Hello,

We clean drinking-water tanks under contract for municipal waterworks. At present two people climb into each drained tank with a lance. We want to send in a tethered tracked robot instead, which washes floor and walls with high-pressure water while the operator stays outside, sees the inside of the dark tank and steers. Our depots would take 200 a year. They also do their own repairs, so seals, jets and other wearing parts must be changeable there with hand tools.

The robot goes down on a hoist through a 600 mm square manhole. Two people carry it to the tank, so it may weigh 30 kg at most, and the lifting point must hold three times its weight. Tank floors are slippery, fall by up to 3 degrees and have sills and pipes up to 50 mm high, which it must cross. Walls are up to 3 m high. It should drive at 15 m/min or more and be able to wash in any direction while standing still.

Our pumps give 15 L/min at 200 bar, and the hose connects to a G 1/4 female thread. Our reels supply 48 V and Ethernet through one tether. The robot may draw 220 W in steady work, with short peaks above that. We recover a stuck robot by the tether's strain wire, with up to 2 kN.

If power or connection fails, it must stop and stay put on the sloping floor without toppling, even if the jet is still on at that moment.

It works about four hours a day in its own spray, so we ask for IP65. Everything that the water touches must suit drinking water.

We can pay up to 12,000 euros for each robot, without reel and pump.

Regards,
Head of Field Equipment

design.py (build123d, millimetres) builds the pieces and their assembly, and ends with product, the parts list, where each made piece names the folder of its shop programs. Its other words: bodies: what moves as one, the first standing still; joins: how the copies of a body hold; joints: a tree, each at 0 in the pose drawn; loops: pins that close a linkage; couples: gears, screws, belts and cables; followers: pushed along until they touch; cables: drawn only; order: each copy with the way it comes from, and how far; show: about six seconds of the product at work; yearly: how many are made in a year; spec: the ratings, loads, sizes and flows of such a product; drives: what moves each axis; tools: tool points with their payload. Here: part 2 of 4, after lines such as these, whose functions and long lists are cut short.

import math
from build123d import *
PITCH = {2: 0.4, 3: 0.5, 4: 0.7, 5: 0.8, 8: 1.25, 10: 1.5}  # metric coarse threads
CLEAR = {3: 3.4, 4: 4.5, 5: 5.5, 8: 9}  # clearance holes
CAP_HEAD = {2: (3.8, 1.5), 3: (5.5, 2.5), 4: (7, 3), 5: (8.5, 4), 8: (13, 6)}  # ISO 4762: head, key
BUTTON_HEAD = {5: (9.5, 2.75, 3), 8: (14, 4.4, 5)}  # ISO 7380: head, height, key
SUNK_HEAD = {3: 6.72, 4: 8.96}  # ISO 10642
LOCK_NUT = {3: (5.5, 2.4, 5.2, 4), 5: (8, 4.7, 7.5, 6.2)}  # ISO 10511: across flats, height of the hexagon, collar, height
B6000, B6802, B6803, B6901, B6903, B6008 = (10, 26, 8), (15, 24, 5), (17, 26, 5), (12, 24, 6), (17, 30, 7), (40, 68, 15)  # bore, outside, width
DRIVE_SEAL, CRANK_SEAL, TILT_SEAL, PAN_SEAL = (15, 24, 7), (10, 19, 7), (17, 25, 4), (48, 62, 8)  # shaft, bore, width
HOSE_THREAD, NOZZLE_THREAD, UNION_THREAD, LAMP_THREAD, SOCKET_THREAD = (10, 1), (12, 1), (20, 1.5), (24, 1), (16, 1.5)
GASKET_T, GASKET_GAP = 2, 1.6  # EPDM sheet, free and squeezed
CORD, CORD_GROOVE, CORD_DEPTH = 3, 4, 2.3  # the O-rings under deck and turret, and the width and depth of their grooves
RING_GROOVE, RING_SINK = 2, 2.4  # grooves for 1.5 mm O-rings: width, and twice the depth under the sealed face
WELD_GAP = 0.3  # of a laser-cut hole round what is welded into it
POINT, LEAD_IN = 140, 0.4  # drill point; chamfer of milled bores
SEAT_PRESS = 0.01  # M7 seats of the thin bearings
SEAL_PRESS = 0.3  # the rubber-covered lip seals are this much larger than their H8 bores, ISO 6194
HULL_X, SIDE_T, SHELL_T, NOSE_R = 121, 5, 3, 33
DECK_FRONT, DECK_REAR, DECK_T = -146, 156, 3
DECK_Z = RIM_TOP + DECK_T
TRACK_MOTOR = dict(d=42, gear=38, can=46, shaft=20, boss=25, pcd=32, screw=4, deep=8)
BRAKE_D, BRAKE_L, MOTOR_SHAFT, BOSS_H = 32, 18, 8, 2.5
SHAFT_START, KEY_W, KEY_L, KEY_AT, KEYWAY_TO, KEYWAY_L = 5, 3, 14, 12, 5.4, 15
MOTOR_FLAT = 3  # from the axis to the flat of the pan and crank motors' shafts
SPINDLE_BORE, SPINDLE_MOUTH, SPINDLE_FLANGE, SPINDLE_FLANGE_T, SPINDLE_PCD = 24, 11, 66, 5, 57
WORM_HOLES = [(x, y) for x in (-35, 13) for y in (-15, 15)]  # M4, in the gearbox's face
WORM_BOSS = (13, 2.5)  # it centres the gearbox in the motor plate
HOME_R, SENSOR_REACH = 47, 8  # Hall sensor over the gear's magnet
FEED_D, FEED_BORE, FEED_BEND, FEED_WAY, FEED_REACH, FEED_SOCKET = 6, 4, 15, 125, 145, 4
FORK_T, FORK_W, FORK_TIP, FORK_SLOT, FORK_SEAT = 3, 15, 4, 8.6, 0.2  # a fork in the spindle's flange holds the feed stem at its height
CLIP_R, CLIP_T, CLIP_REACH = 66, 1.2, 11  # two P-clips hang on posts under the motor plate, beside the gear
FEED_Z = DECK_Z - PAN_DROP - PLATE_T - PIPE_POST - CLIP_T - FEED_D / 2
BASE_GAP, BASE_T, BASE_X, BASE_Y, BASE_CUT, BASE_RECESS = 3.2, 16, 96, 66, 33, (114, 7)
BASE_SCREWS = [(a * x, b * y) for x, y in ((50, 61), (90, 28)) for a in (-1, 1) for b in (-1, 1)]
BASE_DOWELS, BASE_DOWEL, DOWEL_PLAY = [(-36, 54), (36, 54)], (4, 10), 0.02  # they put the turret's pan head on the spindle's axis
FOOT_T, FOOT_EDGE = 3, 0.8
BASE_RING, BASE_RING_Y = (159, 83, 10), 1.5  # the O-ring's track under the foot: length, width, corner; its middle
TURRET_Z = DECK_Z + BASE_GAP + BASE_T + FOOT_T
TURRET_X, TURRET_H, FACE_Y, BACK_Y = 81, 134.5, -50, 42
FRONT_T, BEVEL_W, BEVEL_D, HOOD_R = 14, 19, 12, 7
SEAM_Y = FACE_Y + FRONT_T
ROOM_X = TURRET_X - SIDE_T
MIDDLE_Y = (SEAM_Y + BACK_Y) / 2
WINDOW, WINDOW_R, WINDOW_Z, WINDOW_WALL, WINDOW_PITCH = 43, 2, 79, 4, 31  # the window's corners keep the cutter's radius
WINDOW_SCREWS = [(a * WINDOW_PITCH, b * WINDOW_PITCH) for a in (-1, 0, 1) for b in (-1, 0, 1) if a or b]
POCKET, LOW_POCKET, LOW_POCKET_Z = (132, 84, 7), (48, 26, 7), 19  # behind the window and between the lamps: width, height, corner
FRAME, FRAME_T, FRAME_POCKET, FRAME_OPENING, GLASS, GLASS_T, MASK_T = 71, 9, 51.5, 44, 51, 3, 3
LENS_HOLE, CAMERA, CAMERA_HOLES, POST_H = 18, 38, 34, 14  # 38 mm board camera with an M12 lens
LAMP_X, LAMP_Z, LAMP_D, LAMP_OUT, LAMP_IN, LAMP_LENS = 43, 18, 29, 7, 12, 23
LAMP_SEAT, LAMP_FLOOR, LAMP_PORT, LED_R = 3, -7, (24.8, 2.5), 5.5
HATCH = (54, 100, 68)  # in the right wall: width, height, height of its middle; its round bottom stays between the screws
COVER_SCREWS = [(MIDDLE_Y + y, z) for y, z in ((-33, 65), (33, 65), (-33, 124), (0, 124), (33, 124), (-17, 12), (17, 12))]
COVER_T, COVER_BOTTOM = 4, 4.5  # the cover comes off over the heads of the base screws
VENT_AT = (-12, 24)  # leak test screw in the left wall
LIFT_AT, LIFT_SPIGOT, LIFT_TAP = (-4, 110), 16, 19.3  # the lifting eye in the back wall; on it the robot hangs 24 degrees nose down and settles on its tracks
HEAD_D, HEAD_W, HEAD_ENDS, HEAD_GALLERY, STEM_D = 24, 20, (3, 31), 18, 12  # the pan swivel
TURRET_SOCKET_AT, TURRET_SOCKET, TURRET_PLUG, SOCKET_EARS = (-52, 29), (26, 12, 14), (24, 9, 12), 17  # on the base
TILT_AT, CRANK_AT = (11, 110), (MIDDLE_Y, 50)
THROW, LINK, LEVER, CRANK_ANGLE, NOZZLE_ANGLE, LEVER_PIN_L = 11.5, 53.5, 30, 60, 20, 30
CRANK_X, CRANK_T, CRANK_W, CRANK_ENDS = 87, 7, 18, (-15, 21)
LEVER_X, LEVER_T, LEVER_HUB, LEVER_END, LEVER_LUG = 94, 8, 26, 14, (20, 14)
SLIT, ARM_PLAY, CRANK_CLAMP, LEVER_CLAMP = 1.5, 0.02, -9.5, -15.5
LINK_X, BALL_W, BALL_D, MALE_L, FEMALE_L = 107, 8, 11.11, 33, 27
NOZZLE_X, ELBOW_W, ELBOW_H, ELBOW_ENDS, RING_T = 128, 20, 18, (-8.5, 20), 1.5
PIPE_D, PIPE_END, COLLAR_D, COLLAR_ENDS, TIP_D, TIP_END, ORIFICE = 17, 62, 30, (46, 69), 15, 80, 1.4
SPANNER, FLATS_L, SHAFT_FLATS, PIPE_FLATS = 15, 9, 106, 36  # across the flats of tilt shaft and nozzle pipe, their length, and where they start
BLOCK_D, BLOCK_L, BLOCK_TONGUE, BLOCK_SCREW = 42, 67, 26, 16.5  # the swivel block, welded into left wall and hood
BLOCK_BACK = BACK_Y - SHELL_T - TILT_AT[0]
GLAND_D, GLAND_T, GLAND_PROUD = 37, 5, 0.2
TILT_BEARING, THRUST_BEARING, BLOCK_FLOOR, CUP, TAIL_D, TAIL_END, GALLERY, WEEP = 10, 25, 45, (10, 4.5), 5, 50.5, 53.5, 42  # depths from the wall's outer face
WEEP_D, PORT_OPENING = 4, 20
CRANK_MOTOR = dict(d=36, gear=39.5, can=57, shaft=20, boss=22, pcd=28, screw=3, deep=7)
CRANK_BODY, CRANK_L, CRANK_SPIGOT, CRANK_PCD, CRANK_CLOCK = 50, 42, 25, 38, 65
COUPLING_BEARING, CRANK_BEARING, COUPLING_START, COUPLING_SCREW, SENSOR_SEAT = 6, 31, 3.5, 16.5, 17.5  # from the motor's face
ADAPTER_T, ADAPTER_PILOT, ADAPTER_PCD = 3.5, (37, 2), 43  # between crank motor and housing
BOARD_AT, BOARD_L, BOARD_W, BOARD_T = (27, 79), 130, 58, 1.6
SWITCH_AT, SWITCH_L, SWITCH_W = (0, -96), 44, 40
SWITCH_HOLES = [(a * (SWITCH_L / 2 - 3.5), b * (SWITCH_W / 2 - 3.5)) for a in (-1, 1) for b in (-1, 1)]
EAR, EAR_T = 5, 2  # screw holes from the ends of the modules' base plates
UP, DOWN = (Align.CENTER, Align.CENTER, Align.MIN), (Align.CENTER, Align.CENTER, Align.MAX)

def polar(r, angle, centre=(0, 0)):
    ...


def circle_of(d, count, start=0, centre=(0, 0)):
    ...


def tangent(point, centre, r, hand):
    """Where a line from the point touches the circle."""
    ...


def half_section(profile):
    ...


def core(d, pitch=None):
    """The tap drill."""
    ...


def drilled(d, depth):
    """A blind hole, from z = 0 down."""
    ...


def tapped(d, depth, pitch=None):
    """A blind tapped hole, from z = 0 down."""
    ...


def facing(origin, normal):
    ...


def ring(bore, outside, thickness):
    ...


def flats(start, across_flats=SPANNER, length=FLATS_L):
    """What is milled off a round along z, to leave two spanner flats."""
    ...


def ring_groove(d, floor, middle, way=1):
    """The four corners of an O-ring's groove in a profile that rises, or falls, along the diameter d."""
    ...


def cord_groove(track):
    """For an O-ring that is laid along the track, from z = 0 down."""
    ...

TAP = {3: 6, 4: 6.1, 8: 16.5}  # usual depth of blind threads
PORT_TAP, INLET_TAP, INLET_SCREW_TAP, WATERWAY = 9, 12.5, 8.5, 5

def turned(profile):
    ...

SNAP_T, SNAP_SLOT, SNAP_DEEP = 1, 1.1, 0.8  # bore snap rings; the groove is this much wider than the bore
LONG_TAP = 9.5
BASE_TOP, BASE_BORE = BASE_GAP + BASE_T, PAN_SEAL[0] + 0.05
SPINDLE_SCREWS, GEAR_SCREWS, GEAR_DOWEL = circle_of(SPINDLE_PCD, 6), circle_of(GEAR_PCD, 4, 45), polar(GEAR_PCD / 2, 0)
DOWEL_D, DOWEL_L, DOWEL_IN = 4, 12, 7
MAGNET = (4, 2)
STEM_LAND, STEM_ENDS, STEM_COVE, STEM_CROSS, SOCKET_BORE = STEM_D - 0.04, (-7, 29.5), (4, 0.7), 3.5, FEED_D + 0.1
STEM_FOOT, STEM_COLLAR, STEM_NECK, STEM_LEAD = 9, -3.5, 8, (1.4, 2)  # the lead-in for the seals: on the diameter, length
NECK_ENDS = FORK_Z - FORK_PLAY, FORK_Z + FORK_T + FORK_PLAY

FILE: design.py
FEED_STEM = [(SOCKET_BORE, STEM_ENDS[0]), (STEM_FOOT, STEM_ENDS[0], 0.3), (STEM_FOOT, STEM_COLLAR), (STEM_LAND, STEM_COLLAR, 0.4), (STEM_LAND, NECK_ENDS[0]), (STEM_NECK, NECK_ENDS[0]), (STEM_NECK, NECK_ENDS[1]),
             (STEM_LAND, NECK_ENDS[1]), (STEM_LAND, STEM_ENDS[1] - STEM_LEAD[1]), (STEM_LAND - STEM_LEAD[0], STEM_ENDS[1]), (0, STEM_ENDS[1]), (0, STEM_ENDS[0] + FEED_SOCKET), (SOCKET_BORE, STEM_ENDS[0] + FEED_SOCKET)]
STEM_BORE = HEAD_GALLERY + STEM_CROSS / 2 - STEM_ENDS[0]
PORT_ENDS, PORT_FLANGE, PORT_NECK, PORT_SPANNER, PORT_RELIEF = (-10.5, 13), (22, 3), 15, 13, (13.7, 0.5, 3)  # from the deck's underside
PORT_FLATS = -RING_T - PORT_FLANGE[1] - PORT_ENDS[0]
DECK_PORT = [(0, PORT_ENDS[0]), (PORT_NECK, PORT_ENDS[0], 0.3), (PORT_NECK, -RING_T - PORT_FLANGE[1]), (PORT_FLANGE[0], -RING_T - PORT_FLANGE[1], 0.3), (PORT_FLANGE[0], -RING_T), (SOCKET_THREAD[0], -RING_T),
             (SOCKET_THREAD[0], PORT_RELIEF[1]), (PORT_RELIEF[0], PORT_RELIEF[1]), (PORT_RELIEF[0], PORT_RELIEF[2]), (SOCKET_THREAD[0], PORT_RELIEF[2]), (SOCKET_THREAD[0], PORT_ENDS[1], 0.9), (0, PORT_ENDS[1])]
FEED_LEGS = TURRET_Z + STEM_ENDS[0] + FEED_SOCKET - FEED_Z, DECK_Z - DECK_T + PORT_ENDS[0] + FEED_SOCKET - FEED_Z


def make_feed_pipe():
    with BuildPart() as pipe:
        with BuildLine(Plane.XZ) as path:
            FilletPolyline((0, FEED_LEGS[0]), (0, 0), (FEED_REACH, 0), (FEED_REACH, FEED_LEGS[1]), radius=FEED_BEND)
        with BuildSketch(Plane.XY.offset(FEED_LEGS[0])):
            Circle(FEED_D / 2)
            Circle(FEED_BORE / 2, mode=Mode.SUBTRACT)
        sweep(path=path.line)
    return pipe.part


def make_feed_stem():
    """Closed on top and sealed above and below its cross hole, so that the pressure gives no thrust."""
    radius, depth = STEM_COVE
    with BuildPart() as stem:
        revolve(half_section(FEED_STEM), axis=Axis.Z)
        with Locations((0, 0, HEAD_GALLERY)):
            Torus(STEM_D / 2 - depth + radius, radius, mode=Mode.SUBTRACT)  # it keeps the cross hole's edges off the seals
        with Locations(facing((0, 0, STEM_ENDS[0]), (0, 0, -1))):
            add(drilled(FEED_BORE, STEM_BORE), mode=Mode.SUBTRACT)
        with Locations(facing((0, 0, HEAD_GALLERY), (0, 1, 0))):
            Cylinder(STEM_CROSS / 2, 2 * STEM_D, mode=Mode.SUBTRACT)
    return stem.part


def make_stem_fork():
    """It turns with the spindle in the stem's neck, and bears the push of the seals when the turret goes on; the pipe gives."""
    with BuildPart() as fork:
        with BuildSketch():
            with Locations((-FORK_TIP, 0)):
                RectangleRounded(FORK_TIP + SPINDLE_FLANGE / 2, FORK_W, 1.5, align=(Align.MIN, Align.CENTER))
                SlotCenterToCenter(2 * FORK_TIP, FORK_SLOT, mode=Mode.SUBTRACT)
        extrude(amount=FORK_T)
        with Locations(SPINDLE_SCREWS[0]):
            Hole(CLEAR[4] / 2)
    return fork.part


def make_deck_port():
    with BuildPart() as port:
        revolve(half_section(DECK_PORT), axis=Axis.Z)
        add(flats(PORT_ENDS[0], PORT_SPANNER, PORT_FLATS), mode=Mode.SUBTRACT)
        with Locations((0, 0, PORT_ENDS[1])):  # M10 x 1 hose port
            add(tapped(HOSE_THREAD[0], PORT_TAP, HOSE_THREAD[1]), mode=Mode.SUBTRACT)
        with Locations((0, 0, PORT_ENDS[0])):
            Cylinder(SOCKET_BORE / 2, FEED_SOCKET, align=UP, mode=Mode.SUBTRACT)
        Hole(FEED_BORE / 2)
    return port.part


SOCKET_SCREWS = [(TURRET_SOCKET_AT[0] + side * SOCKET_EARS, TURRET_SOCKET_AT[1]) for side in (1, -1)]


def base_outline():
    with BuildSketch() as sketch:
        Rectangle(2 * BASE_X, 2 * BASE_Y)
        chamfer(sketch.vertices(), BASE_CUT)
        fillet([v for v in sketch.vertices() if abs(v.Y) > BASE_Y - 1], 20)
        fillet([v for v in sketch.vertices() if abs(v.X) > BASE_X - 1], 4)
    return sketch.sketch


def make_turret_base():
    with BuildPart() as base:
        extrude(base_outline(), amount=BASE_T)
        Hole(BASE_RECESS[0] / 2, BASE_RECESS[1])  # it caps the pan housing against spray
        Hole(BASE_BORE / 2)
        chamfer(base.edges().filter_by(GeomType.CIRCLE).group_by(Axis.Z)[-1].sort_by(SortBy.LENGTH)[-1], 0.8)
        with Locations((0, BASE_RING_Y, BASE_T)):
            add(cord_groove(BASE_RING), mode=Mode.SUBTRACT)
        with Locations(*[(x, y, BASE_T) for x, y in BASE_DOWELS]):
            add(drilled(BASE_DOWEL[0], DOWEL_IN), mode=Mode.SUBTRACT)
        with Locations(*[(x, y, BASE_T) for x, y in SPINDLE_SCREWS + BASE_SCREWS]):
            add(tapped(4, TAP[4]), mode=Mode.SUBTRACT)
        with Locations(*[(x, y, BASE_T) for x, y in SOCKET_SCREWS]):
            add(tapped(3, TAP[3]), mode=Mode.SUBTRACT)
    return base.part


# ================================================================ turret
def make_turret_foot():
    """Its underside is faced and its dowel holes are reamed after welding, in one set-up with the pan head's bore."""
    with BuildPart() as plate:
        extrude(base_outline(), amount=FOOT_T)
        chamfer(plate.edges().group_by(Axis.Z)[-1], FOOT_EDGE)
        with BuildSketch():
            with Locations((0, MIDDLE_Y - SHELL_T / 2)):
                RectangleRounded(2 * ROOM_X - 4, BACK_Y - SHELL_T - SEAM_Y - 3, 3)
        extrude(amount=FOOT_T, mode=Mode.SUBTRACT)
        with Locations(*BASE_SCREWS):
            Hole(CLEAR[4] / 2)
        with Locations(*BASE_DOWELS):
            Hole((BASE_DOWEL[0] + DOWEL_PLAY) / 2)
    return plate.part


def bevel_section(plane, start, end, both):
    """The front's thickness from start to end, rounded off at the end, or at both."""
    with BuildSketch(plane) as sketch:
        with BuildLine():
            Polyline((start, FRONT_T - BEVEL_D * both), (start, 0), (end, 0), (end, FRONT_T - BEVEL_D))
            TangentArc((end - BEVEL_W, FRONT_T), (end, FRONT_T - BEVEL_D), tangent=(1, 0))
            Line((end - BEVEL_W, FRONT_T), (start + BEVEL_W * both, FRONT_T))
            if both:
                TangentArc((start + BEVEL_W, FRONT_T), (start, FRONT_T - BEVEL_D), tangent=(-1, 0))
        make_face()
    return sketch.sketch


def make_turret_front():
    with BuildPart() as front:
        extrude(bevel_section(Plane.XZ, -TURRET_X, TURRET_X, True), amount=TURRET_H, dir=(0, 1, 0))
        extrude(bevel_section(Plane.YZ, 0, TURRET_H, False), amount=TURRET_X + 1, both=True, mode=Mode.INTERSECT)
        with BuildSketch():
            with Locations((0, WINDOW_Z)):
                RectangleRounded(*POCKET)
            with Locations((0, LOW_POCKET_Z)):
                RectangleRounded(*LOW_POCKET)
        extrude(amount=FRONT_T - WINDOW_WALL, mode=Mode.SUBTRACT)
        with BuildSketch():
            with Locations((0, WINDOW_Z)):
                RectangleRounded(WINDOW, WINDOW, WINDOW_R)
        extrude(amount=FRONT_T, mode=Mode.SUBTRACT)
        with Locations(*[(x, WINDOW_Z + z) for x, z in WINDOW_SCREWS]):
            Hole(CLEAR[3] / 2)
        with Locations((-LAMP_X, LAMP_Z, FRONT_T), (LAMP_X, LAMP_Z, FRONT_T)):
            CounterBoreHole(LAMP_THREAD[0] / 2, LAMP_PORT[0] / 2, LAMP_PORT[1])
        chamfer([e for e in front.edges().filter_by(GeomType.CIRCLE).group_by(Axis.Z)[-1] if abs(e.radius - LAMP_PORT[0] / 2) < 0.01], LEAD_IN)
    return front.part


def wall_outline(bottom=0):
    with BuildSketch() as sketch:
        with Locations((SEAM_Y, bottom)):
            Rectangle(BACK_Y - SEAM_Y, TURRET_H - bottom, align=(Align.MIN, Align.MIN))
        fillet(sketch.vertices().group_by(Axis.Y)[-1].sort_by(Axis.X)[-1], HOOD_R + SHELL_T)
    return sketch.sketch


HOSE_X, WEEP_X = TURRET_X - GALLERY, TURRET_X - WEEP


def hood_openings():
    """In the back wall, as x and height. The swivel block is welded round the rim of the first, pan head and eye boss into the others"""
    with BuildSketch() as sketch:
        with Locations(((HOSE_X + WEEP_X) / 2 - 2, TILT_AT[1])):
            SlotCenterToCenter(WEEP_X - HOSE_X - 4, PORT_OPENING)
        with Locations((0, sum(HEAD_ENDS) / 2)):
            Rectangle(HEAD_W + WELD_GAP, HEAD_ENDS[1] - HEAD_ENDS[0] + WELD_GAP)
        with Locations(LIFT_AT):
            Circle((LIFT_SPIGOT + WELD_GAP) / 2)
    return sketch.sketch


def make_turret_hood():
    with BuildPart() as hood:
        with BuildSketch(Plane.YZ):
            add(wall_outline())
            with BuildSketch(Plane.YZ, mode=Mode.PRIVATE) as room:
                with Locations((BACK_Y - SHELL_T, TURRET_H - SHELL_T)):
                    RectangleRounded(2 * TURRET_H, 2 * TURRET_H, HOOD_R, align=(Align.MAX, Align.MAX))
            add(room.sketch_local, mode=Mode.SUBTRACT)
        extrude(amount=ROOM_X, both=True)
        with BuildSketch(Plane.XZ.offset(-BACK_Y)):
            add(hood_openings())
        extrude(amount=SHELL_T, mode=Mode.SUBTRACT)
    return hood.part


EYE_BOSS = [(0, -25), (20, -25, 0.5), (20, -SHELL_T), (LIFT_SPIGOT, -SHELL_T), (LIFT_SPIGOT, 0, 0.3), (0, 0)]


def make_eye_boss():
    with BuildPart() as boss:
        revolve(half_section(EYE_BOSS), axis=Axis.Z)
        add(tapped(10, LIFT_TAP), mode=Mode.SUBTRACT)
    return boss.part


# Two rotary seals hold the pressure, between two guide strips that keep the stem off the bore. What passes the seals leaves by two weep holes in the back wall,
# and an O-ring keeps it out of the spindle
SEAL_GROOVE, GUIDE_GROOVE, HEAD_CHAMBER = (STEM_D + 4.9, 2.2), (STEM_D + 3.1, 2.5), (STEM_D + 4, 4.5)  # diameter, width
HEAD_SEALS, HEAD_GUIDES, HEAD_WEEPS = [(HEAD_GALLERY - h, HEAD_GALLERY + h) for h in (4.5, 8.25, 8.5)]
HEAD_BORE, HEAD_RING, HEAD_ROOF, HEAD_BLEND, WEEP_OFFSET, WEEP_L = STEM_D + 0.2, 5.5, 30, 7, -4, 38.5
HEAD_GROOVES = {"O-ring groove": ((STEM_D + RING_SINK, RING_GROOVE), [HEAD_RING]), "guide groove": (GUIDE_GROOVE, HEAD_GUIDES), "seal groove": (SEAL_GROOVE, HEAD_SEALS), "gallery": (HEAD_CHAMBER, [HEAD_GALLERY])}


def head_outline():
    with BuildSketch() as sketch:
        Circle(HEAD_D / 2)
        Rectangle(HEAD_W, BACK_Y, align=(Align.CENTER, Align.MIN))
        fillet([v for v in sketch.vertices() if 1 < v.Y < HEAD_D / 2], HEAD_BLEND)
    return sketch.sketch


def make_pan_head():
    with BuildPart() as head:
        with BuildSketch(Plane.XY.offset(HEAD_ENDS[0])):
            add(head_outline())
        extrude(amount=HEAD_ENDS[1] - HEAD_ENDS[0])
        revolve(half_section([(0, HEAD_ENDS[0]), (HEAD_BORE + 2 * LEAD_IN, HEAD_ENDS[0]), (HEAD_BORE, HEAD_ENDS[0] + LEAD_IN), (HEAD_BORE, HEAD_ROOF), (0, HEAD_ROOF)]), axis=Axis.Z, mode=Mode.SUBTRACT)
        for (d, width), heights in HEAD_GROOVES.values():
            with Locations(*[(0, 0, height) for height in heights]):
                Cylinder(d / 2, width, mode=Mode.SUBTRACT)
        with Locations(facing((0, BACK_Y, HEAD_GALLERY), (0, 1, 0))):  # M10 x 1 hose port
            add(tapped(HOSE_THREAD[0], PORT_TAP, HOSE_THREAD[1]), mode=Mode.SUBTRACT)
            add(drilled(FEED_BORE, BACK_Y - STEM_D / 2), mode=Mode.SUBTRACT)
        with Locations(*[facing((WEEP_OFFSET, BACK_Y, height), (0, 1, 0)) for height in HEAD_WEEPS]):
            add(drilled(WEEP_D, WEEP_L), mode=Mode.SUBTRACT)
    return head.part


BLOCK_SCREWS, CRANK_SCREWS = circle_of(2 * BLOCK_SCREW, 2, 90), circle_of(CRANK_PCD, 4, CRANK_CLOCK)
WALL_SCREWS = circle_of(CRANK_PCD, 4, CRANK_CLOCK, CRANK_AT)


def make_left_wall():
    with BuildPart() as wall:
        extrude(wall_outline(), amount=SIDE_T)
        for spots, d in (([TILT_AT], BLOCK_D + WELD_GAP), ([CRANK_AT], CRANK_SPIGOT), (WALL_SCREWS, CLEAR[4]), ([VENT_AT], 4)):
            with Locations(*spots):
                Hole(d / 2)
        chamfer([e for e in wall.edges().filter_by(GeomType.CIRCLE).group_by(Axis.Z)[0] if abs(e.radius - CRANK_SPIGOT / 2) < 0.01], LEAD_IN)
    return wall.part


def side_piece(thickness, bottom, hole, opening):
    width, height, middle = HATCH
    with BuildPart() as plate:
        extrude(wall_outline(bottom), amount=thickness)
        if opening:
            with BuildSketch() as hatch:
                with Locations((MIDDLE_Y, middle + (width - height) / 2)):
                    Circle(width / 2)
                    Rectangle(width, height - width / 2, align=(Align.CENTER, Align.MIN))
                fillet(hatch.vertices().group_by(Axis.Y)[-1], 8)
            extrude(amount=thickness, mode=Mode.SUBTRACT)
        with Locations(*COVER_SCREWS):
            Hole(hole / 2)
    return plate.part


def make_right_wall():
    return side_piece(SIDE_T, 0, 5, True)


def make_cover_gasket():
    return side_piece(GASKET_T, COVER_BOTTOM, CLEAR[5], True)


def make_side_cover():
    return side_piece(COVER_T, COVER_BOTTOM, CLEAR[5], False)


def make_window_gasket():
    with BuildPart() as gasket:
        with BuildSketch():
            RectangleRounded(FRAME, FRAME, 4)
            RectangleRounded(WINDOW + 1, WINDOW + 1, 2, mode=Mode.SUBTRACT)
        extrude(amount=GASKET_T)
        with Locations(*WINDOW_SCREWS):
            Hole(CLEAR[3] / 2)
    return gasket.part


def make_window_frame():
    with BuildPart() as frame:
        with BuildSketch():
            RectangleRounded(FRAME, FRAME, 4)
            RectangleRounded(FRAME_OPENING, FRAME_OPENING, 4.5, mode=Mode.SUBTRACT)
        extrude(amount=-FRAME_T)
        with BuildSketch():
            RectangleRounded(FRAME_POCKET, FRAME_POCKET, 4.5)
        extrude(amount=-GLASS_T - MASK_T, mode=Mode.SUBTRACT)
        with Locations(*WINDOW_SCREWS):
            add(tapped(3, TAP[3]), mode=Mode.SUBTRACT)
    return frame.part


CAMERA_SCREWS = [(a * CAMERA_HOLES / 2, b * CAMERA_HOLES / 2) for a in (-1, 1) for b in (-1, 1)]


def make_camera_mask():
    with BuildPart() as mask:
        with BuildSketch():
            RectangleRounded(FRAME_POCKET - 0.5, FRAME_POCKET - 0.5, 4.5)
        extrude(amount=MASK_T)
        with BuildSketch():  # square grooves break up stray light
            for size in (38, 33, 28, 23):
                Rectangle(size, size)
                Rectangle(size - 1.2, size - 1.2, mode=Mode.SUBTRACT)
        extrude(amount=0.2, mode=Mode.SUBTRACT)
        Hole(LENS_HOLE / 2)
        with Locations(*[(x, y, MASK_T) for x, y in CAMERA_SCREWS]):
            Cylinder(5.5 / 2, POST_H, align=UP)
        with Locations(*[(x, y, MASK_T + POST_H) for x, y in CAMERA_SCREWS]):
            Hole(1.8 / 2, 7)
    return mask.part


LAMP_BODY = [(0, -LAMP_IN), (LAMP_THREAD[0], -LAMP_IN, 0.7), (LAMP_THREAD[0], -LAMP_PORT[1]), (LAMP_PORT[0] - 2.4, -LAMP_PORT[1]), (LAMP_PORT[0] - 2.4, 0), (LAMP_D, 0), (LAMP_D, LAMP_OUT, 0.6),
             (LAMP_LENS + 0.2, LAMP_OUT, 0.3), (LAMP_LENS + 0.2, LAMP_SEAT), (20.5, LAMP_SEAT), (17, LAMP_FLOOR + 2), (17, LAMP_FLOOR), (0, LAMP_FLOOR)]
LED_SCREWS, LED_LEAD, SLEEVE = circle_of(2 * LED_R, 2), polar(LED_R, 90), (2.5, 4)
LAMP_PINS, LAMP_PIN = circle_of(18, 2, 45), (2.5, 3)  # in the back, for a pin spanner


def make_lamp_body():
    with BuildPart() as body:
        revolve(half_section(LAMP_BODY), axis=Axis.Z)
        with Locations(*LED_SCREWS):
            Hole(2 / 2)
        with Locations(LED_LEAD):
            Hole(SLEEVE[1] / 2)
        with Locations(*[facing((x, y, -LAMP_IN), (0, 0, -1)) for x, y in LAMP_PINS]):
            add(drilled(*LAMP_PIN), mode=Mode.SUBTRACT)
    return body.part


# ================================================================ crank, link and nozzle
# The swivel is loaded from outside: the gland's two screws free shaft, bearings and seals. At 200 bar the seal pushes with 1.2 kN, which retainer, outer rings
# and thrust sleeve pass to the gland; the 6000 bearing carries the tail's 0.4 kN. What passes the seal leaves by the retainer's cross hole and the weep hole
CARTRIDGE, CARTRIDGE_PLAY, RACE_D, TAIL_ROOM = B6803[1], 0.05, 23, (TAIL_D + 1, GALLERY + 3)
BLOCK_TAP, FLOOR_PLAY = 8, 0.1


def block_outline():
    corners_at_hood = [(BLOCK_BACK, side * BLOCK_TONGUE / 2) for side in (-1, 1)]
    with BuildSketch() as outline:
        Circle(BLOCK_D / 2)
        Polygon(tangent(corners_at_hood[0], (0, 0), BLOCK_D / 2, -1), *corners_at_hood, tangent(corners_at_hood[1], (0, 0), BLOCK_D / 2, 1), align=None)
    return outline.sketch


def make_swivel_block():
    """The tilt axis is z, the wall's outer face is z = 0, and the hose port looks along +x."""
    floor = BLOCK_FLOOR + FLOOR_PLAY
    with BuildPart() as block:
        with BuildSketch(Plane.XY.offset(-SIDE_T)):
            add(block_outline())
        extrude(amount=SIDE_T - BLOCK_L)
        Cylinder(BLOCK_D / 2, SIDE_T, align=DOWN)
        revolve(half_section([(0, 0), (GLAND_D + 0.5, 0), (GLAND_D + 0.5, -GLAND_T), (CARTRIDGE + 2 * LEAD_IN, -GLAND_T), (CARTRIDGE, -GLAND_T - LEAD_IN), (CARTRIDGE, -floor), (CUP[0], -floor),
                              (CUP[0], -BLOCK_FLOOR - CUP[1]), (0, -BLOCK_FLOOR - CUP[1])]), axis=Axis.Z, mode=Mode.SUBTRACT)
        add(drilled(*TAIL_ROOM), mode=Mode.SUBTRACT)
        with Locations(*[(x, y, -GLAND_T) for x, y in BLOCK_SCREWS]):
            add(tapped(4, BLOCK_TAP), mode=Mode.SUBTRACT)
        with Locations(facing((BLOCK_BACK, 0, -GALLERY), (1, 0, 0))):  # M10 x 1 hose port
            add(tapped(HOSE_THREAD[0], PORT_TAP, HOSE_THREAD[1]), mode=Mode.SUBTRACT)
            add(drilled(WATERWAY, BLOCK_BACK), mode=Mode.SUBTRACT)
        with Locations(facing((BLOCK_BACK, 0, -WEEP), (1, 0, 0))):
            Hole(WEEP_D / 2, BLOCK_BACK)
    return block.part


GLAND_RING_Z, GLAND_SEAL_Z, SPIGOT_D = -7.3, GLAND_PROUD - TILT_SEAL[2], CARTRIDGE - CARTRIDGE_PLAY
TILT_GLAND = [(RACE_D, -TILT_BEARING), (SPIGOT_D, -TILT_BEARING, 0.4), *ring_groove(SPIGOT_D, CARTRIDGE - RING_SINK, GLAND_RING_Z), (SPIGOT_D, -GLAND_T), (GLAND_D, -GLAND_T, 0.3), (GLAND_D, GLAND_PROUD),
              (TILT_SEAL[1], GLAND_PROUD, 0.3), (TILT_SEAL[1], GLAND_SEAL_Z), (19, GLAND_SEAL_Z), (19, 0.6 - TILT_BEARING), (RACE_D, 0.6 - TILT_BEARING)]
GLAND_SLOT = 5


def make_tilt_gland():
    with BuildPart() as gland:
        revolve(half_section(TILT_GLAND), axis=Axis.Z)
        with BuildSketch(Plane.XY.offset(-GLAND_T)):
            with PolarLocations(BLOCK_SCREW + GLAND_SLOT, 2, 90):
                SlotCenterToCenter(2 * GLAND_SLOT, GLAND_SLOT)
        extrude(amount=GLAND_T + GLAND_PROUD, mode=Mode.SUBTRACT)
    return gland.part


RETAINER_T, RETAINER_BORE, RETAINER_RECESS, RETAINER_RINGS = BLOCK_FLOOR - THRUST_BEARING - B6000[2], TAIL_D + 0.1, 2.8, 6.8
DRAIN_Z, DRAIN_GROOVE, DRAIN_D = BLOCK_FLOOR - WEEP, (22, 3), 2.5
SEAL_RETAINER = [(RETAINER_BORE, 0), (SPIGOT_D, 0, 0.4), (SPIGOT_D, DRAIN_Z - DRAIN_GROOVE[1] / 2), (DRAIN_GROOVE[0], DRAIN_Z - DRAIN_GROOVE[1] / 2), (DRAIN_GROOVE[0], DRAIN_Z + DRAIN_GROOVE[1] / 2),
                 (SPIGOT_D, DRAIN_Z + DRAIN_GROOVE[1] / 2), *ring_groove(SPIGOT_D, CARTRIDGE - RING_SINK, RETAINER_RINGS), (SPIGOT_D, RETAINER_T, 0.2), (RACE_D - 1, RETAINER_T),
                 (RACE_D - 1, RETAINER_T - RETAINER_RECESS), (RETAINER_BORE, RETAINER_T - RETAINER_RECESS), *ring_groove(RETAINER_BORE, TAIL_D + RING_SINK + 0.1, RETAINER_RINGS, -1)]
SLEEVE_L = THRUST_BEARING - TILT_BEARING - B6803[2]
THRUST_SLEEVE = [(RACE_D, 0), (CARTRIDGE - 0.1, 0, 0.2), (CARTRIDGE - 0.1, SLEEVE_L, 0.2), (RACE_D, SLEEVE_L)]


def make_seal_retainer():
    with BuildPart() as retainer:
        revolve(half_section(SEAL_RETAINER), axis=Axis.Z)
        with Locations(facing((0, 0, DRAIN_Z), (1, 0, 0))):
            Cylinder(DRAIN_D / 2, 2 * CARTRIDGE, mode=Mode.SUBTRACT)
    return retainer.part


def make_thrust_sleeve():
    return turned(THRUST_SLEEVE)


STUD_L, RELIEF = 9.5, 2  # the M12 x 1 ends of tilt shaft and nozzle pipe
SHAFT_SHOULDER = NOZZLE_X - ELBOW_W / 2 - RING_T - TURRET_X
TILT_BORES = (3.3, 32), (6.5, 63.5)  # drilled from the tail, and from the nozzle's end
CIRCLIP_Z, CIRCLIP_GROOVE, TAIL_START = -THRUST_BEARING - B6000[2], 9.6, -THRUST_BEARING - B6000[2] - 2.4  # DIN 471 10 x 1; the tail is ground and hard chromed
TILT_SHAFT = [(0, -TAIL_END), (TAIL_D, -TAIL_END, 0.4), (TAIL_D, TAIL_START), (B6000[0], TAIL_START, 0.3), (B6000[0], CIRCLIP_Z - SNAP_SLOT), (CIRCLIP_GROOVE, CIRCLIP_Z - SNAP_SLOT), (CIRCLIP_GROOVE, CIRCLIP_Z),
              (B6000[0], CIRCLIP_Z), (B6000[0], -THRUST_BEARING), (13, -THRUST_BEARING), (13, 1 - THRUST_BEARING), (B6803[0], 1 - THRUST_BEARING, 0.4), (B6803[0], SHAFT_SHOULDER, 0.4),
              (NOZZLE_THREAD[0] - 1.4, SHAFT_SHOULDER), (NOZZLE_THREAD[0] - 1.4, SHAFT_SHOULDER + RELIEF), (NOZZLE_THREAD[0], SHAFT_SHOULDER + RELIEF), (NOZZLE_THREAD[0], SHAFT_SHOULDER + STUD_L, 0.7),
              (0, SHAFT_SHOULDER + STUD_L)]


def make_tilt_shaft():
    with BuildPart() as shaft:
        revolve(half_section(TILT_SHAFT), axis=Axis.Z)
        add(flats(SHAFT_FLATS - TURRET_X), mode=Mode.SUBTRACT)
        with Locations(facing((0, 0, -TAIL_END), (0, 0, -1))):
            add(drilled(*TILT_BORES[0]), mode=Mode.SUBTRACT)
        with Locations((0, 0, SHAFT_SHOULDER + STUD_L)):
            add(drilled(*TILT_BORES[1]), mode=Mode.SUBTRACT)
    return shaft.part


# The housing stands on the wall metal to metal, and its spigot is sealed in the wall's bore. At the motor's peak the link loads the front bearing with 1.1 kN, of 2 that it bears.
CRANK_FACE, CRANK_RING_Z, CRANK_LIP, CRANK_SHOULDER = CRANK_L + SIDE_T, CRANK_L + SIDE_T / 2, CRANK_BEARING + B6000[2], 17
PILOT_END, COUPLING_LIP = ADAPTER_T + ADAPTER_PILOT[1], COUPLING_BEARING + B6903[2]

CRANK_HOUSING = [(ADAPTER_PILOT[0], ADAPTER_T, 0.3), (CRANK_BODY, ADAPTER_T, 0.3), (CRANK_BODY, CRANK_L, 0.5), (CRANK_SPIGOT - 0.05, CRANK_L), *ring_groove(CRANK_SPIGOT - 0.05, CRANK_SPIGOT - RING_SINK, CRANK_RING_Z),
                 (CRANK_SPIGOT - 0.05, CRANK_FACE, 0.5), (CRANK_SEAL[1], CRANK_FACE, 0.4), (CRANK_SEAL[1], CRANK_FACE - CRANK_SEAL[2]), (CRANK_SHOULDER, CRANK_FACE - CRANK_SEAL[2]), (CRANK_SHOULDER, CRANK_LIP + 0.3),
                 (RACE_D - 1, CRANK_LIP + 0.3), (RACE_D - 1, CRANK_LIP), (B6000[1] - SEAT_PRESS, CRANK_LIP), (B6000[1] - SEAT_PRESS, COUPLING_LIP, 0.4), (B6903[1] - SEAT_PRESS, COUPLING_LIP),
                 (B6903[1] - SEAT_PRESS, PILOT_END + 0.2, 0.3), (ADAPTER_PILOT[0], PILOT_END + 0.2)]
MOTOR_ADAPTER = [(CRANK_MOTOR["boss"] + 0.1, 0, 0.3), (CRANK_BODY, 0, 0.3), (CRANK_BODY, ADAPTER_T), (ADAPTER_PILOT[0] - 0.05, ADAPTER_T), (ADAPTER_PILOT[0] - 0.05, PILOT_END, 0.3), (19, PILOT_END),
                 (19, BOSS_H + 0.3), (CRANK_MOTOR["boss"] + 0.1, BOSS_H + 0.3)]
MOTOR_SCREWS, ADAPTER_SCREWS = circle_of(CRANK_MOTOR["pcd"], 4, 45), circle_of(ADAPTER_PCD, 4, 45)
SENSOR_WELL, ADAPTER_TAP = 13, 7.5
KEY_HOLE, KEY_HOLE_WAY = 5, 150  # the coupling's set screw goes in through it


def make_crank_housing():
    with BuildPart() as housing:
        revolve(half_section(CRANK_HOUSING), axis=Axis.Z)
        with Locations(*[facing((x, y, ADAPTER_T), (0, 0, -1)) for x, y in ADAPTER_SCREWS]):
            add(tapped(3, ADAPTER_TAP), mode=Mode.SUBTRACT)
        with Locations(*[(x, y, CRANK_L) for x, y in CRANK_SCREWS]):
            add(tapped(4, LONG_TAP), mode=Mode.SUBTRACT)
        with Locations(facing((0, -SENSOR_SEAT, COUPLING_SCREW), (0, -1, 0))):  # Hall sensor
            Cylinder(SENSOR_WELL / 2, CRANK_BODY, align=UP, mode=Mode.SUBTRACT)
            Cylinder(5 / 2, SENSOR_SEAT, align=DOWN, mode=Mode.SUBTRACT)
        with Locations(facing((0, 0, COUPLING_SCREW), (*polar(1, KEY_HOLE_WAY), 0))):
            Cylinder(KEY_HOLE / 2, CRANK_BODY, align=UP, mode=Mode.SUBTRACT)
    return housing.part


def make_motor_adapter():
    with BuildPart() as adapter:
        revolve(half_section(MOTOR_ADAPTER), axis=Axis.Z)
        with Locations(*[(x, y, PILOT_END) for x, y in MOTOR_SCREWS]):
            CounterSinkHole(CLEAR[3] / 2, SUNK_HEAD[3] / 2, counter_sink_angle=90)
        with Locations(*ADAPTER_SCREWS):
            Hole(CLEAR[3] / 2)
    return adapter.part


CRANK_MOTOR_X, COUPLING_D = ROOM_X - CRANK_L, B6903[0]
CRANK_END, CRANK_FLAT = CRANK_X + CRANK_T - CRANK_MOTOR_X, 4
CRANK_SHAFT = [(0, COUPLING_START), (COUPLING_D, COUPLING_START, 0.5), (COUPLING_D, CRANK_BEARING - 6, 0.6), (13, CRANK_BEARING - 6), (13, CRANK_BEARING), (B6000[0], CRANK_BEARING),
               (B6000[0], CRANK_END, 0.6), (0, CRANK_END)]
COUPLING_SPARE = 2.5  # beyond the tip of the motor's shaft
COUPLING_BORE = CRANK_MOTOR["shaft"] + COUPLING_SPARE - COUPLING_START


def make_crank_shaft():
    with BuildPart() as shaft:
        revolve(half_section(CRANK_SHAFT), axis=Axis.Z)
        with Locations(facing((0, 0, COUPLING_START), (0, 0, -1))):
            add(drilled(MOTOR_SHAFT, COUPLING_BORE), mode=Mode.SUBTRACT)
        with Locations(facing((0, 0, COUPLING_SCREW), (0, 1, 0))):
            Cylinder(4 / 2, COUPLING_D, align=UP, mode=Mode.SUBTRACT)
        with Locations(facing((0, -COUPLING_D / 2, COUPLING_SCREW), (0, -1, 0))):
            Hole(MAGNET[0] / 2 + 0.05, MAGNET[1] + 0.3)
        with Locations((0, CRANK_FLAT, CRANK_END - CRANK_T)):  # flat for the crank's set screw
            Box(B6000[0], B6000[0], CRANK_T, align=(Align.CENTER, Align.MIN, Align.MIN), mode=Mode.SUBTRACT)
    return shaft.part


def crank_outline():
    with BuildSketch() as sketch:
        with Locations((sum(CRANK_ENDS) / 2, 0)):
            RectangleRounded(CRANK_ENDS[1] - CRANK_ENDS[0], CRANK_W, 2)
    return sketch.sketch


def lever_outline():
    lean = math.degrees(math.acos((LEVER_HUB - LEVER_END) / 2 / LEVER))
    with BuildSketch() as sketch:
        Circle(LEVER_HUB / 2)
        with Locations((LEVER, 0)):
            Circle(LEVER_END / 2)
        Polygon(polar(LEVER_HUB / 2, lean), polar(LEVER_HUB / 2, -lean), polar(LEVER_END / 2, -lean, (LEVER, 0)), polar(LEVER_END / 2, lean, (LEVER, 0)), align=None)
        RectangleRounded(LEVER_LUG[0], LEVER_LUG[1], 2, align=(Align.MAX, Align.CENTER))
        fillet([v for v in sketch.vertices() if -LEVER_HUB / 2 < v.X < 0 and abs(abs(v.Y) - LEVER_LUG[1] / 2) < 0.01], 3.5)
    return sketch.sketch


def clamp_arm(outline, thickness, bore, pin, clamp, width, hub):
    """An arm along +x, slit behind its bore. The M4 clamp screw and the set screw come from +y."""
    with BuildPart() as arm:
        extrude(outline, amount=thickness)
        Hole(bore / 2)
        with Locations((pin, 0)):
            Hole(5 / 2)
        Box(LEVER, SLIT, thickness, align=(Align.MAX, Align.CENTER, Align.MIN), mode=Mode.SUBTRACT)
        with Locations(facing((clamp, 0, thickness / 2), (0, 1, 0))):
            Cylinder(CLEAR[4] / 2, width / 2 + 2, align=UP, mode=Mode.SUBTRACT)
            Cylinder(4 / 2, width / 2 + 2, align=DOWN, mode=Mode.SUBTRACT)
        with Locations(facing((0, 0, thickness / 2), (0, 1, 0))):
            Cylinder(4 / 2, hub / 2 + 1, align=UP, mode=Mode.SUBTRACT)
    return arm.part


def make_crank():
    return clamp_arm(crank_outline(), CRANK_T, B6000[0] + ARM_PLAY, THROW, CRANK_CLAMP, CRANK_W, CRANK_W)


def make_tilt_lever():
    return clamp_arm(lever_outline(), LEVER_T, B6803[0] + ARM_PLAY, LEVER, LEVER_CLAMP, LEVER_LUG[1], LEVER_HUB)


PIN_SPACER_L = LINK_X - BALL_W / 2 - CRANK_X - CRANK_T
PIN_SPACER = [(5.2, 0), (9, 0, 0.2), (9, PIN_SPACER_L, 0.6), (5.2, PIN_SPACER_L)]


def make_pin_spacer():
    return turned(PIN_SPACER)


ELBOW_TAP, ELBOW_R, ELBOW_EDGE = 9.6, 1, 0.8


def make_nozzle_elbow():
    """The tilt axis is x, and the jet leaves along z."""
    with BuildPart() as elbow:
        with BuildSketch(Plane.XY.offset(ELBOW_ENDS[0])):
            RectangleRounded(ELBOW_W, ELBOW_H, ELBOW_R)
        extrude(amount=ELBOW_ENDS[1] - ELBOW_ENDS[0])
        chamfer(elbow.edges().group_by(Axis.Z)[-1], ELBOW_EDGE)
        with Locations((0, 0, ELBOW_ENDS[1]), facing((-ELBOW_W / 2, 0, 0), (-1, 0, 0))):
            add(tapped(NOZZLE_THREAD[0], ELBOW_TAP, NOZZLE_THREAD[1]), mode=Mode.SUBTRACT)
        with Locations((0, 0, ELBOW_ENDS[1])):
            add(drilled(WATERWAY, ELBOW_ENDS[1]), mode=Mode.SUBTRACT)
    return elbow.part


PIPE_START = ELBOW_ENDS[1] + RING_T
PIPE_BORE, UNION_L, TIP_SPIGOT, TIP_IN, TIP_FLANGE = 6, 11.5, 10, 7, 3
NOZZLE_PIPE = [(PIPE_BORE, PIPE_START - STUD_L), (NOZZLE_THREAD[0], PIPE_START - STUD_L, 0.7), (NOZZLE_THREAD[0], PIPE_START - RELIEF), (NOZZLE_THREAD[0] - 1.4, PIPE_START - RELIEF), (NOZZLE_THREAD[0] - 1.4, PIPE_START),
               (PIPE_D, PIPE_START, 0.3), (PIPE_D, PIPE_END - UNION_L - 1.5), (UNION_THREAD[0], PIPE_END - UNION_L), (UNION_THREAD[0], PIPE_END, 1), (TIP_SPIGOT, PIPE_END, 0.6), (TIP_SPIGOT, PIPE_END - TIP_IN - 0.5), (PIPE_BORE, PIPE_END - TIP_IN - 0.5)]
TIP_SEAT = PIPE_END + TIP_FLANGE
NOZZLE_COLLAR = [(UNION_THREAD[0], COLLAR_ENDS[0]), (COLLAR_D - 7, COLLAR_ENDS[0]), (COLLAR_D, COLLAR_ENDS[0] + 7), (COLLAR_D, TIP_SEAT - 2), (COLLAR_D - 2, TIP_SEAT - 1), (COLLAR_D - 5, TIP_SEAT - 1),
                 (TIP_D + 3, COLLAR_ENDS[1]), (TIP_D + 0.1, COLLAR_ENDS[1]), (TIP_D + 0.1, TIP_SEAT), (core(*UNION_THREAD), TIP_SEAT), (core(*UNION_THREAD), PIPE_END + 0.5), (UNION_THREAD[0], PIPE_END + 0.5)]
TIP_RING_Z = PIPE_END - TIP_IN / 2
NOZZLE_TIP = [(0, PIPE_END - TIP_IN), (TIP_SPIGOT - 0.06, PIPE_END - TIP_IN, 0.4), (TIP_SPIGOT - 0.06, TIP_RING_Z - 1), (TIP_SPIGOT - 2.4, TIP_RING_Z - 1), (TIP_SPIGOT - 2.4, TIP_RING_Z + 1), (TIP_SPIGOT - 0.06, TIP_RING_Z + 1),
              (TIP_SPIGOT - 0.06, PIPE_END), (18, PIPE_END), (18, TIP_SEAT), (TIP_D, TIP_SEAT), (TIP_D, TIP_END, 1), (0, TIP_END)]
TIP_BORE, INSERT_L, INSERT_TAP, INSERT_SUNK = 4, 8, 10, 0.5  # M10 x 1 seat of the jet insert


def make_nozzle_pipe():
    with BuildPart() as pipe:
        revolve(half_section(NOZZLE_PIPE), axis=Axis.Z)
        add(flats(PIPE_FLATS), mode=Mode.SUBTRACT)
    return pipe.part


def make_nozzle_collar():
    return turned(NOZZLE_COLLAR)


def make_nozzle_tip():
    with BuildPart() as tip:
        revolve(half_section(NOZZLE_TIP), axis=Axis.Z)
        with Locations((0, 0, TIP_END)):
            add(tapped(HOSE_THREAD[0], INSERT_TAP, HOSE_THREAD[1]), mode=Mode.SUBTRACT)
            Hole(TIP_BORE / 2)
    return tip.part


# ================================================================ bought parts
def shank(d, length, top=0):
    return [(0, -length), (d, -length, min(0.12 * d, 0.6)), (d, top)]


def socket_screw(profile, key, top, depth):
    with BuildPart() as screw:
        revolve(half_section(profile), axis=Axis.Z)
        with BuildSketch(Plane.XY.offset(top)):
            RegularPolygon(key / 2, 6, major_radius=False)
        extrude(amount=-depth, mode=Mode.SUBTRACT)
    return screw.part


def make_cap_screw(d, length):
    head, key = CAP_HEAD[d]
    return socket_screw([*shank(d, length), (head, 0), (head, d, d / 10), (0, d)], key, d, 0.55 * d)


def make_button_screw(d, length):
    head, high, key = BUTTON_HEAD[d]
    return socket_screw([*shank(d, length), (head, 0), (head, 0.15 * high), (0.9 * head, 0.4 * high), (0.7 * head, 0.75 * high), (0.43 * head, high), (0, high)], key, high, 0.6 * high)


def make_sunk_screw(d, length):
    return socket_screw([*shank(d, length, (d - SUNK_HEAD[d]) / 2), (SUNK_HEAD[d], 0), (0, 0)], (d + 1) / 2, 0, 0.45 * d)


def make_set_screw(length, d=4):
    return socket_screw([*shank(d, length), (0, 0)], d / 2, 0, d / 2)


def make_camera_screw():
    with BuildPart() as screw:
        revolve(half_section([(0, -6.5), (0.4, -6.5), (2.2, -4.74), (2.2, 0), (4.2, 0), (4.2, 1), (2.8, 1.83), (0, 1.83)]), axis=Axis.Z)
        with Locations(Location((0, 0, 1.83)), Location((0, 0, 1.83), (0, 0, 90))):
            Box(2.2, 0.5, 1, align=DOWN, mode=Mode.SUBTRACT)
    return screw.part


def hexagon(across, bottom, top, profile=None, bore=0):
    """A hexagon on a turned body."""
    with BuildPart() as piece:
        with BuildSketch(Plane.XY.offset(bottom)):
            RegularPolygon(across / 2, 6, major_radius=False)
        extrude(amount=top - bottom)
        if profile:
            revolve(half_section(profile), axis=Axis.Z)
        if bore:
            Hole(bore / 2)
    return piece.part


def make_lock_nut(d):
    flats_apart, hexagon_h, collar, height = LOCK_NUT[d]
    return hexagon(flats_apart, 0, hexagon_h, [(0, hexagon_h), (collar, hexagon_h), (collar, height, 0.5), (0, height)], d)


def make_flange_nut():
    return hexagon(7, 0, 4.6, [(0, 0), (10, 0), (10, 0.8), (6.8, 1.5), (0, 1.5)], 4)


def make_hex_bolt():
    return hexagon(13, 0, 5.3, [*shank(8, 16), (0, 0)])


def make_o_ring(bore, cord):
    with BuildPart() as seal:
        Torus((bore + cord) / 2, cord / 2)
    return seal.part


def make_laid_o_ring(track):
    """As it lies in its groove."""
    with BuildPart() as seal:
        with BuildSketch(mode=Mode.PRIVATE) as path:
            RectangleRounded(*track)
        with BuildSketch(Plane.XZ.shift_origin((track[0] / 2, 0, 0))):
            Circle(CORD / 2)
        sweep(path=path.wire())
    return seal.part


def make_stem_seal():
    outside, half = SEAL_GROOVE[0] + 0.5, SEAL_GROOVE[1] / 2 - 0.1
    return turned([(STEM_D - 0.3, -half, 0.3), (outside, -half, 0.6), (outside, half, 0.6), (STEM_D - 0.3, half, 0.3)])


def make_stem_guide():
    with BuildPart() as strip:
        with BuildSketch():
            Circle(GUIDE_GROOVE[0] / 2)
            Circle(STEM_D / 2, mode=Mode.SUBTRACT)
            Rectangle(1.2, STEM_D, align=(Align.CENTER, Align.MAX), mode=Mode.SUBTRACT)
        extrude(amount=GUIDE_GROOVE[1] / 2 - 0.05, both=True)
    return strip.part


def make_inner_ring(bore, outside, width):
    return ring(bore, bore + 0.32 * (outside - bore), width)


def make_outer_ring(bore, outside, width):
    """With the seals, which lie a little below its faces."""
    lip, race = bore + 0.37 * (outside - bore), bore + 0.72 * (outside - bore)
    return turned([(lip, 0.3), (race, 0.3), (race, 0), (outside, 0), (outside, width), (race, width), (race, width - 0.3), (lip, width - 0.3)])


def make_lip_seal(shaft, bore, width):
    """The open side, with the spring, looks along +z, towards the water."""
    section = [(0.2, 0), (1, 0), (1, 1), (0.75, 1), (0.75, 0.28), (0.4, 0.28), (0.4, 0.95), (0.25, 0.95), (0, 0.75), (0, 0.68), (0.2, 0.3), (0, 0.12), (0, 0.05)]
    return turned([(shaft + a * (bore + SEAL_PRESS - shaft), b * width) for a, b in section])


def make_u_cup():
    """With its lips as they stand free."""
    middle = (TAIL_D + CUP[0]) / 2
    return turned([(TAIL_D + 0.2, 0), (CUP[0] - 0.2, 0), (CUP[0] + 0.5, 3.3), (CUP[0] - 0.5, 4), (middle + 0.8, 4), (middle, 2.2), (middle - 0.8, 4), (TAIL_D + 0.5, 4), (TAIL_D - 0.5, 3.3)])


def make_circlip():
    with BuildPart() as clip:
        with BuildSketch():
            with Locations((0, 0.35)):
                Circle(CIRCLIP_GROOVE / 2 + 1.45)
            Rectangle(8.4, CIRCLIP_GROOVE / 2 + 2.3, align=(Align.CENTER, Align.MAX))
            Circle(CIRCLIP_GROOVE / 2, mode=Mode.SUBTRACT)
            Rectangle(2.4, CIRCLIP_GROOVE, align=(Align.CENTER, Align.MAX), mode=Mode.SUBTRACT)
            with Locations((-2.7, -5.8), (2.7, -5.8)):
                Circle(1.5 / 2, mode=Mode.SUBTRACT)
        extrude(amount=SNAP_T)
    return clip.part


def make_snap_ring(bore):
    with BuildPart() as snap:
        with BuildSketch():
            Circle((bore + SNAP_DEEP) / 2)
            Circle((bore + SNAP_DEEP) / 2 - 1.6, mode=Mode.SUBTRACT)
            Rectangle(5, bore, align=(Align.CENTER, Align.MIN), mode=Mode.SUBTRACT)
        extrude(amount=SNAP_T)
    return snap.part


def make_gearbox(d, gear, boss, pcd, screw, deep, **_):
    with BuildPart() as box:
        revolve(half_section([(0, -gear), (d, -gear, 0.4), (d, 0, 0.4), (boss, 0), (boss, BOSS_H), (MOTOR_SHAFT + 0.2, BOSS_H), (MOTOR_SHAFT + 0.2, -deep), (0, -deep)]), axis=Axis.Z)
        with Locations(*circle_of(pcd, 4, 45)):
            Hole(screw / 2, deep)
    return box.part


def make_track_motor():
    d, top = TRACK_MOTOR["d"] - 0.2, -TRACK_MOTOR["gear"]
    end = top - TRACK_MOTOR["can"]
    return turned([(0, end - BRAKE_L), (BRAKE_D, end - BRAKE_L, 1), (BRAKE_D, end), (d, end, 1), (d, top), (0, top)])


def make_track_motor_shaft():
    with BuildPart() as shaft:
        revolve(half_section([(0, -TRACK_MOTOR["deep"]), (MOTOR_SHAFT, -TRACK_MOTOR["deep"]), (MOTOR_SHAFT, TRACK_MOTOR["shaft"], 0.4), (0, TRACK_MOTOR["shaft"])]), axis=Axis.Z)
        with BuildSketch(Plane.YZ.offset(MOTOR_SHAFT / 2 - 1.8)):  # its key, DIN 6885 A
            with Locations((0, KEY_AT)):
                SlotOverall(KEY_L, KEY_W, rotation=90)
        extrude(amount=KEY_W)
    return shaft.part


def make_crank_motor():
    d, top = CRANK_MOTOR["d"] - 0.2, -CRANK_MOTOR["gear"]
    end = top - CRANK_MOTOR["can"]
    with BuildPart() as motor:
        revolve(half_section([(0, end - 2), (11.5, end - 2), (11.5, end), (d, end, 1), (d, top), (0, top)]), axis=Axis.Z)
        with Locations((0, 12, end), (0, -12, end)):
            Box(3.2, 0.5, 6, align=DOWN)
    return motor.part


def flat_shaft(inside, out, flat):
    with BuildPart() as shaft:
        revolve(half_section([(0, -inside), (MOTOR_SHAFT, -inside), (MOTOR_SHAFT, out, 0.4), (0, out)]), axis=Axis.Z)
        with Locations((MOTOR_FLAT, 0, out)):
            Box(MOTOR_SHAFT, MOTOR_SHAFT, flat, align=(Align.MIN, Align.CENTER, Align.MAX), mode=Mode.SUBTRACT)
    return shaft.part


WORM_BOX, WORM_END, WORM_CAN, WORM_ENCODER = (58, 40, 33), 18, (31.5, 52), (29, 14)


def make_worm_gearbox():
    with BuildPart() as box:
        with BuildSketch():
            with Locations((WORM_END - WORM_BOX[0] / 2, 0)):
                RectangleRounded(*WORM_BOX[:2], 3)
        extrude(amount=-WORM_BOX[2])
        Cylinder(WORM_BOSS[0] / 2, WORM_BOSS[1], align=UP)
        Hole(MOTOR_SHAFT / 2 + 0.05)
        with Locations(*WORM_HOLES):
            Hole(4 / 2, 6)
    return box.part


def make_worm_motor():
    with BuildPart() as motor:
        with Locations(facing((WORM_END - WORM_BOX[0], 0, -WORM_BOX[2] / 2), (-1, 0, 0))):
            Cylinder(WORM_CAN[0] / 2, WORM_CAN[1], align=UP)
            Cylinder(WORM_ENCODER[0] / 2, WORM_CAN[1] + WORM_ENCODER[1], align=UP)
    return motor.part


def make_hall_sensor():
    return hexagon(7, 0, 4, [*shank(5, SENSOR_REACH), (5, 7), (0, 7)])


def make_magnet():
    return turned([(0, 0), (MAGNET[0], 0, 0.2), (MAGNET[0], MAGNET[1], 0.2), (0, MAGNET[1])])


def make_dowel(d, length):
    return turned([(0, 0), (d, 0, d / 10), (d, length, d / 10), (0, length)])


def make_jet_insert():
    """The jet leaves along z, as a fan in the plane of x."""
    with BuildPart() as insert:
        add(socket_screw([*shank(HOSE_THREAD[0], INSERT_L, -0.8), (9, 0), (0, 0)], 4, 0, 2.5))
        with Locations(facing((0, 0, -INSERT_L), (0, 0, -1))):
            add(drilled(TIP_BORE, 3.5), mode=Mode.SUBTRACT)
        Hole(ORIFICE / 2)
        Box(4, 0.8, 3.2, align=DOWN, mode=Mode.SUBTRACT)
    return insert.part


def make_rod_end(female):
    """The ball's bore is z, and the shank points along +x."""
    with BuildPart() as body:
        Cylinder(8 if female else 9, 6)
        fillet(body.edges().filter_by(GeomType.CIRCLE), 1.5)
        with Locations(Plane.YZ):
            if female:
                add(hexagon(9, FEMALE_L - 4, FEMALE_L, [(0, 6), (5.5, 6), (9, 10), (9, FEMALE_L - 4), (0, FEMALE_L - 4)]))
                with Locations((0, 0, FEMALE_L)):
                    Hole(5 / 2, 11)
            else:
                add(turned([(0, 7), (5.8, 7), (5.6, 10), (5, 13), (5, MALE_L, 0.6), (0, MALE_L)]))
        Sphere(BALL_D / 2 + 0.03, mode=Mode.SUBTRACT)
    return body.part


def make_rod_end_ball():
    with BuildPart() as ball:
        Sphere(BALL_D / 2)
        Box(2 * BALL_D, 2 * BALL_D, BALL_W, mode=Mode.INTERSECT)
        Hole(5 / 2)
    return ball.part


def make_window_glass():
    with BuildPart() as glass:
        with BuildSketch():
            RectangleRounded(GLASS, GLASS, 4)
        extrude(amount=GLASS_T)
    return glass.part


def circuit(length, width, holes, hole, parts):
    """A bought board, with the room that its parts take."""
    with BuildPart() as board:
        Box(length, width, BOARD_T, align=UP)
        with Locations(*holes):
            Hole(hole / 2)
        for x, y, size in parts:
            with Locations((x, y, BOARD_T)):
                Box(*size, align=UP)
    return board.part


def make_camera_board():
    return circuit(CAMERA, CAMERA, CAMERA_SCREWS, 2.3, [(0, 3, (14, 14, 1.5)), (0, -13, (16, 5, 4))])


def make_camera_lens():
    reach = POST_H + MASK_T - 0.5
    with BuildPart() as lens:
        revolve(half_section([(0, 0), (14, 0), (14, reach - 6), (LENS_HOLE - 0.6, reach - 6), (LENS_HOLE - 0.6, reach), (13, reach), (9, reach - 1.5), (5, reach - 0.8), (0, reach - 0.5)]), axis=Axis.Z)
        Box(18, 18, 6, align=UP)
    return lens.part


def make_network_switch():
    return circuit(SWITCH_L, SWITCH_W, SWITCH_HOLES, 3.2, [(0, -3, (12, 12, 2)), (0, 15, (28, 6, 7)), (0, -15, (28, 6, 5))])


def module(length, width, height):
    """A potted module on a base plate with two ears, and its row of terminals."""
    with BuildPart() as case:
        Box(length, width, EAR_T, align=UP)
        with Locations((0, -4, 0)):
            Box(length - 4 * EAR - 2, width - 8, height, align=UP)
        with Locations((0, width / 2 - 4, 0)):
            Box(length - 4 * EAR - 8, 8, height - 4, align=UP)
        with Locations((length / 2 - EAR, 0), (EAR - length / 2, 0)):
            Hole(CLEAR[3] / 2)
    return case.part


def make_lamp_lens():
    with BuildPart() as lens:
        with BuildSketch(Plane.XZ):
            with BuildLine():
                Polyline((0, 5.5), (0, 0), (LAMP_LENS / 2, 0), (LAMP_LENS / 2, 1.5))
                TangentArc((0, 5.5), (LAMP_LENS / 2, 1.5), tangent=(1, 0))
            make_face()
        revolve(axis=Axis.Z)
    return lens.part


def make_led():
    with BuildPart() as led:
        revolve(half_section([(0, 0), (16, 0), (16, BOARD_T), (5, BOARD_T), (5, 3.5), (3, 4.8), (0, 5)]), axis=Axis.Z)
        with Locations(*LED_SCREWS):
            Hole(2.2 / 2)
        with Locations(LED_LEAD):
            Hole(3 / 2)
    return led.part


def make_lamp_grommet():
    return turned([(SLEEVE[0], -1.5), (6, -1.5, 0.4), (6, 0), (SLEEVE[1] + 0.2, 0), (SLEEVE[1] + 0.2, LAMP_IN + LAMP_FLOOR, 0.3), (SLEEVE[0], LAMP_IN + LAMP_FLOOR)])


def make_p_clip(d):
    """What it holds runs along y, and the screw stands at +x; its two legs are drawn as one"""
    with BuildPart() as clip:
        with BuildSketch(Plane.XZ):
            Rectangle(CLIP_REACH + 5, 2 * CLIP_T, align=(Align.MIN, Align.MIN))
            with Locations((0, CLIP_T + d / 2)):
                Circle(d / 2 + CLIP_T)
                Circle(d / 2, mode=Mode.SUBTRACT)
        extrude(amount=5, both=True)
        with Locations((CLIP_REACH, 0)):
            Hole(CLEAR[4] / 2)
    return clip.part


POST_STUD, POST_UNDERCUT = 8, 1.5 * PITCH[4]


def make_post(length):
    """Its M4 stud points to -z."""
    with BuildPart() as post:
        Cylinder(0.59 * 7, length, align=UP)
        chamfer(post.edges().filter_by(GeomType.CIRCLE), 0.08 * 7)
        with BuildSketch():
            RegularPolygon(7 / 2, 6, major_radius=False, rotation=30)
        extrude(amount=length, mode=Mode.INTERSECT)
        with Locations((0, 0, length)):
            Cylinder(4 / 2, POST_STUD, align=DOWN, mode=Mode.SUBTRACT)
        Cylinder(4 / 2 - 0.65 * PITCH[4], POST_UNDERCUT, align=DOWN)
        with Locations((0, 0, -POST_UNDERCUT)):
            Cylinder(4 / 2, POST_STUD - POST_UNDERCUT, align=DOWN)
        chamfer(post.edges().group_by(Axis.Z)[0], 0.6 * PITCH[4])
    return post.part


def make_turret_socket():
    with BuildPart() as socket:
        Box(*TURRET_SOCKET, align=UP)
        Box(2 * SOCKET_EARS + 7, 8, EAR_T, align=UP)
        with Locations((SOCKET_EARS, 0), (-SOCKET_EARS, 0)):
            Hole(CLEAR[3] / 2)
        with Locations((0, 0, TURRET_SOCKET[2])):
            Box(TURRET_PLUG[0] - 2, TURRET_PLUG[1] - 2, 6, align=DOWN, mode=Mode.SUBTRACT)
    return socket.part
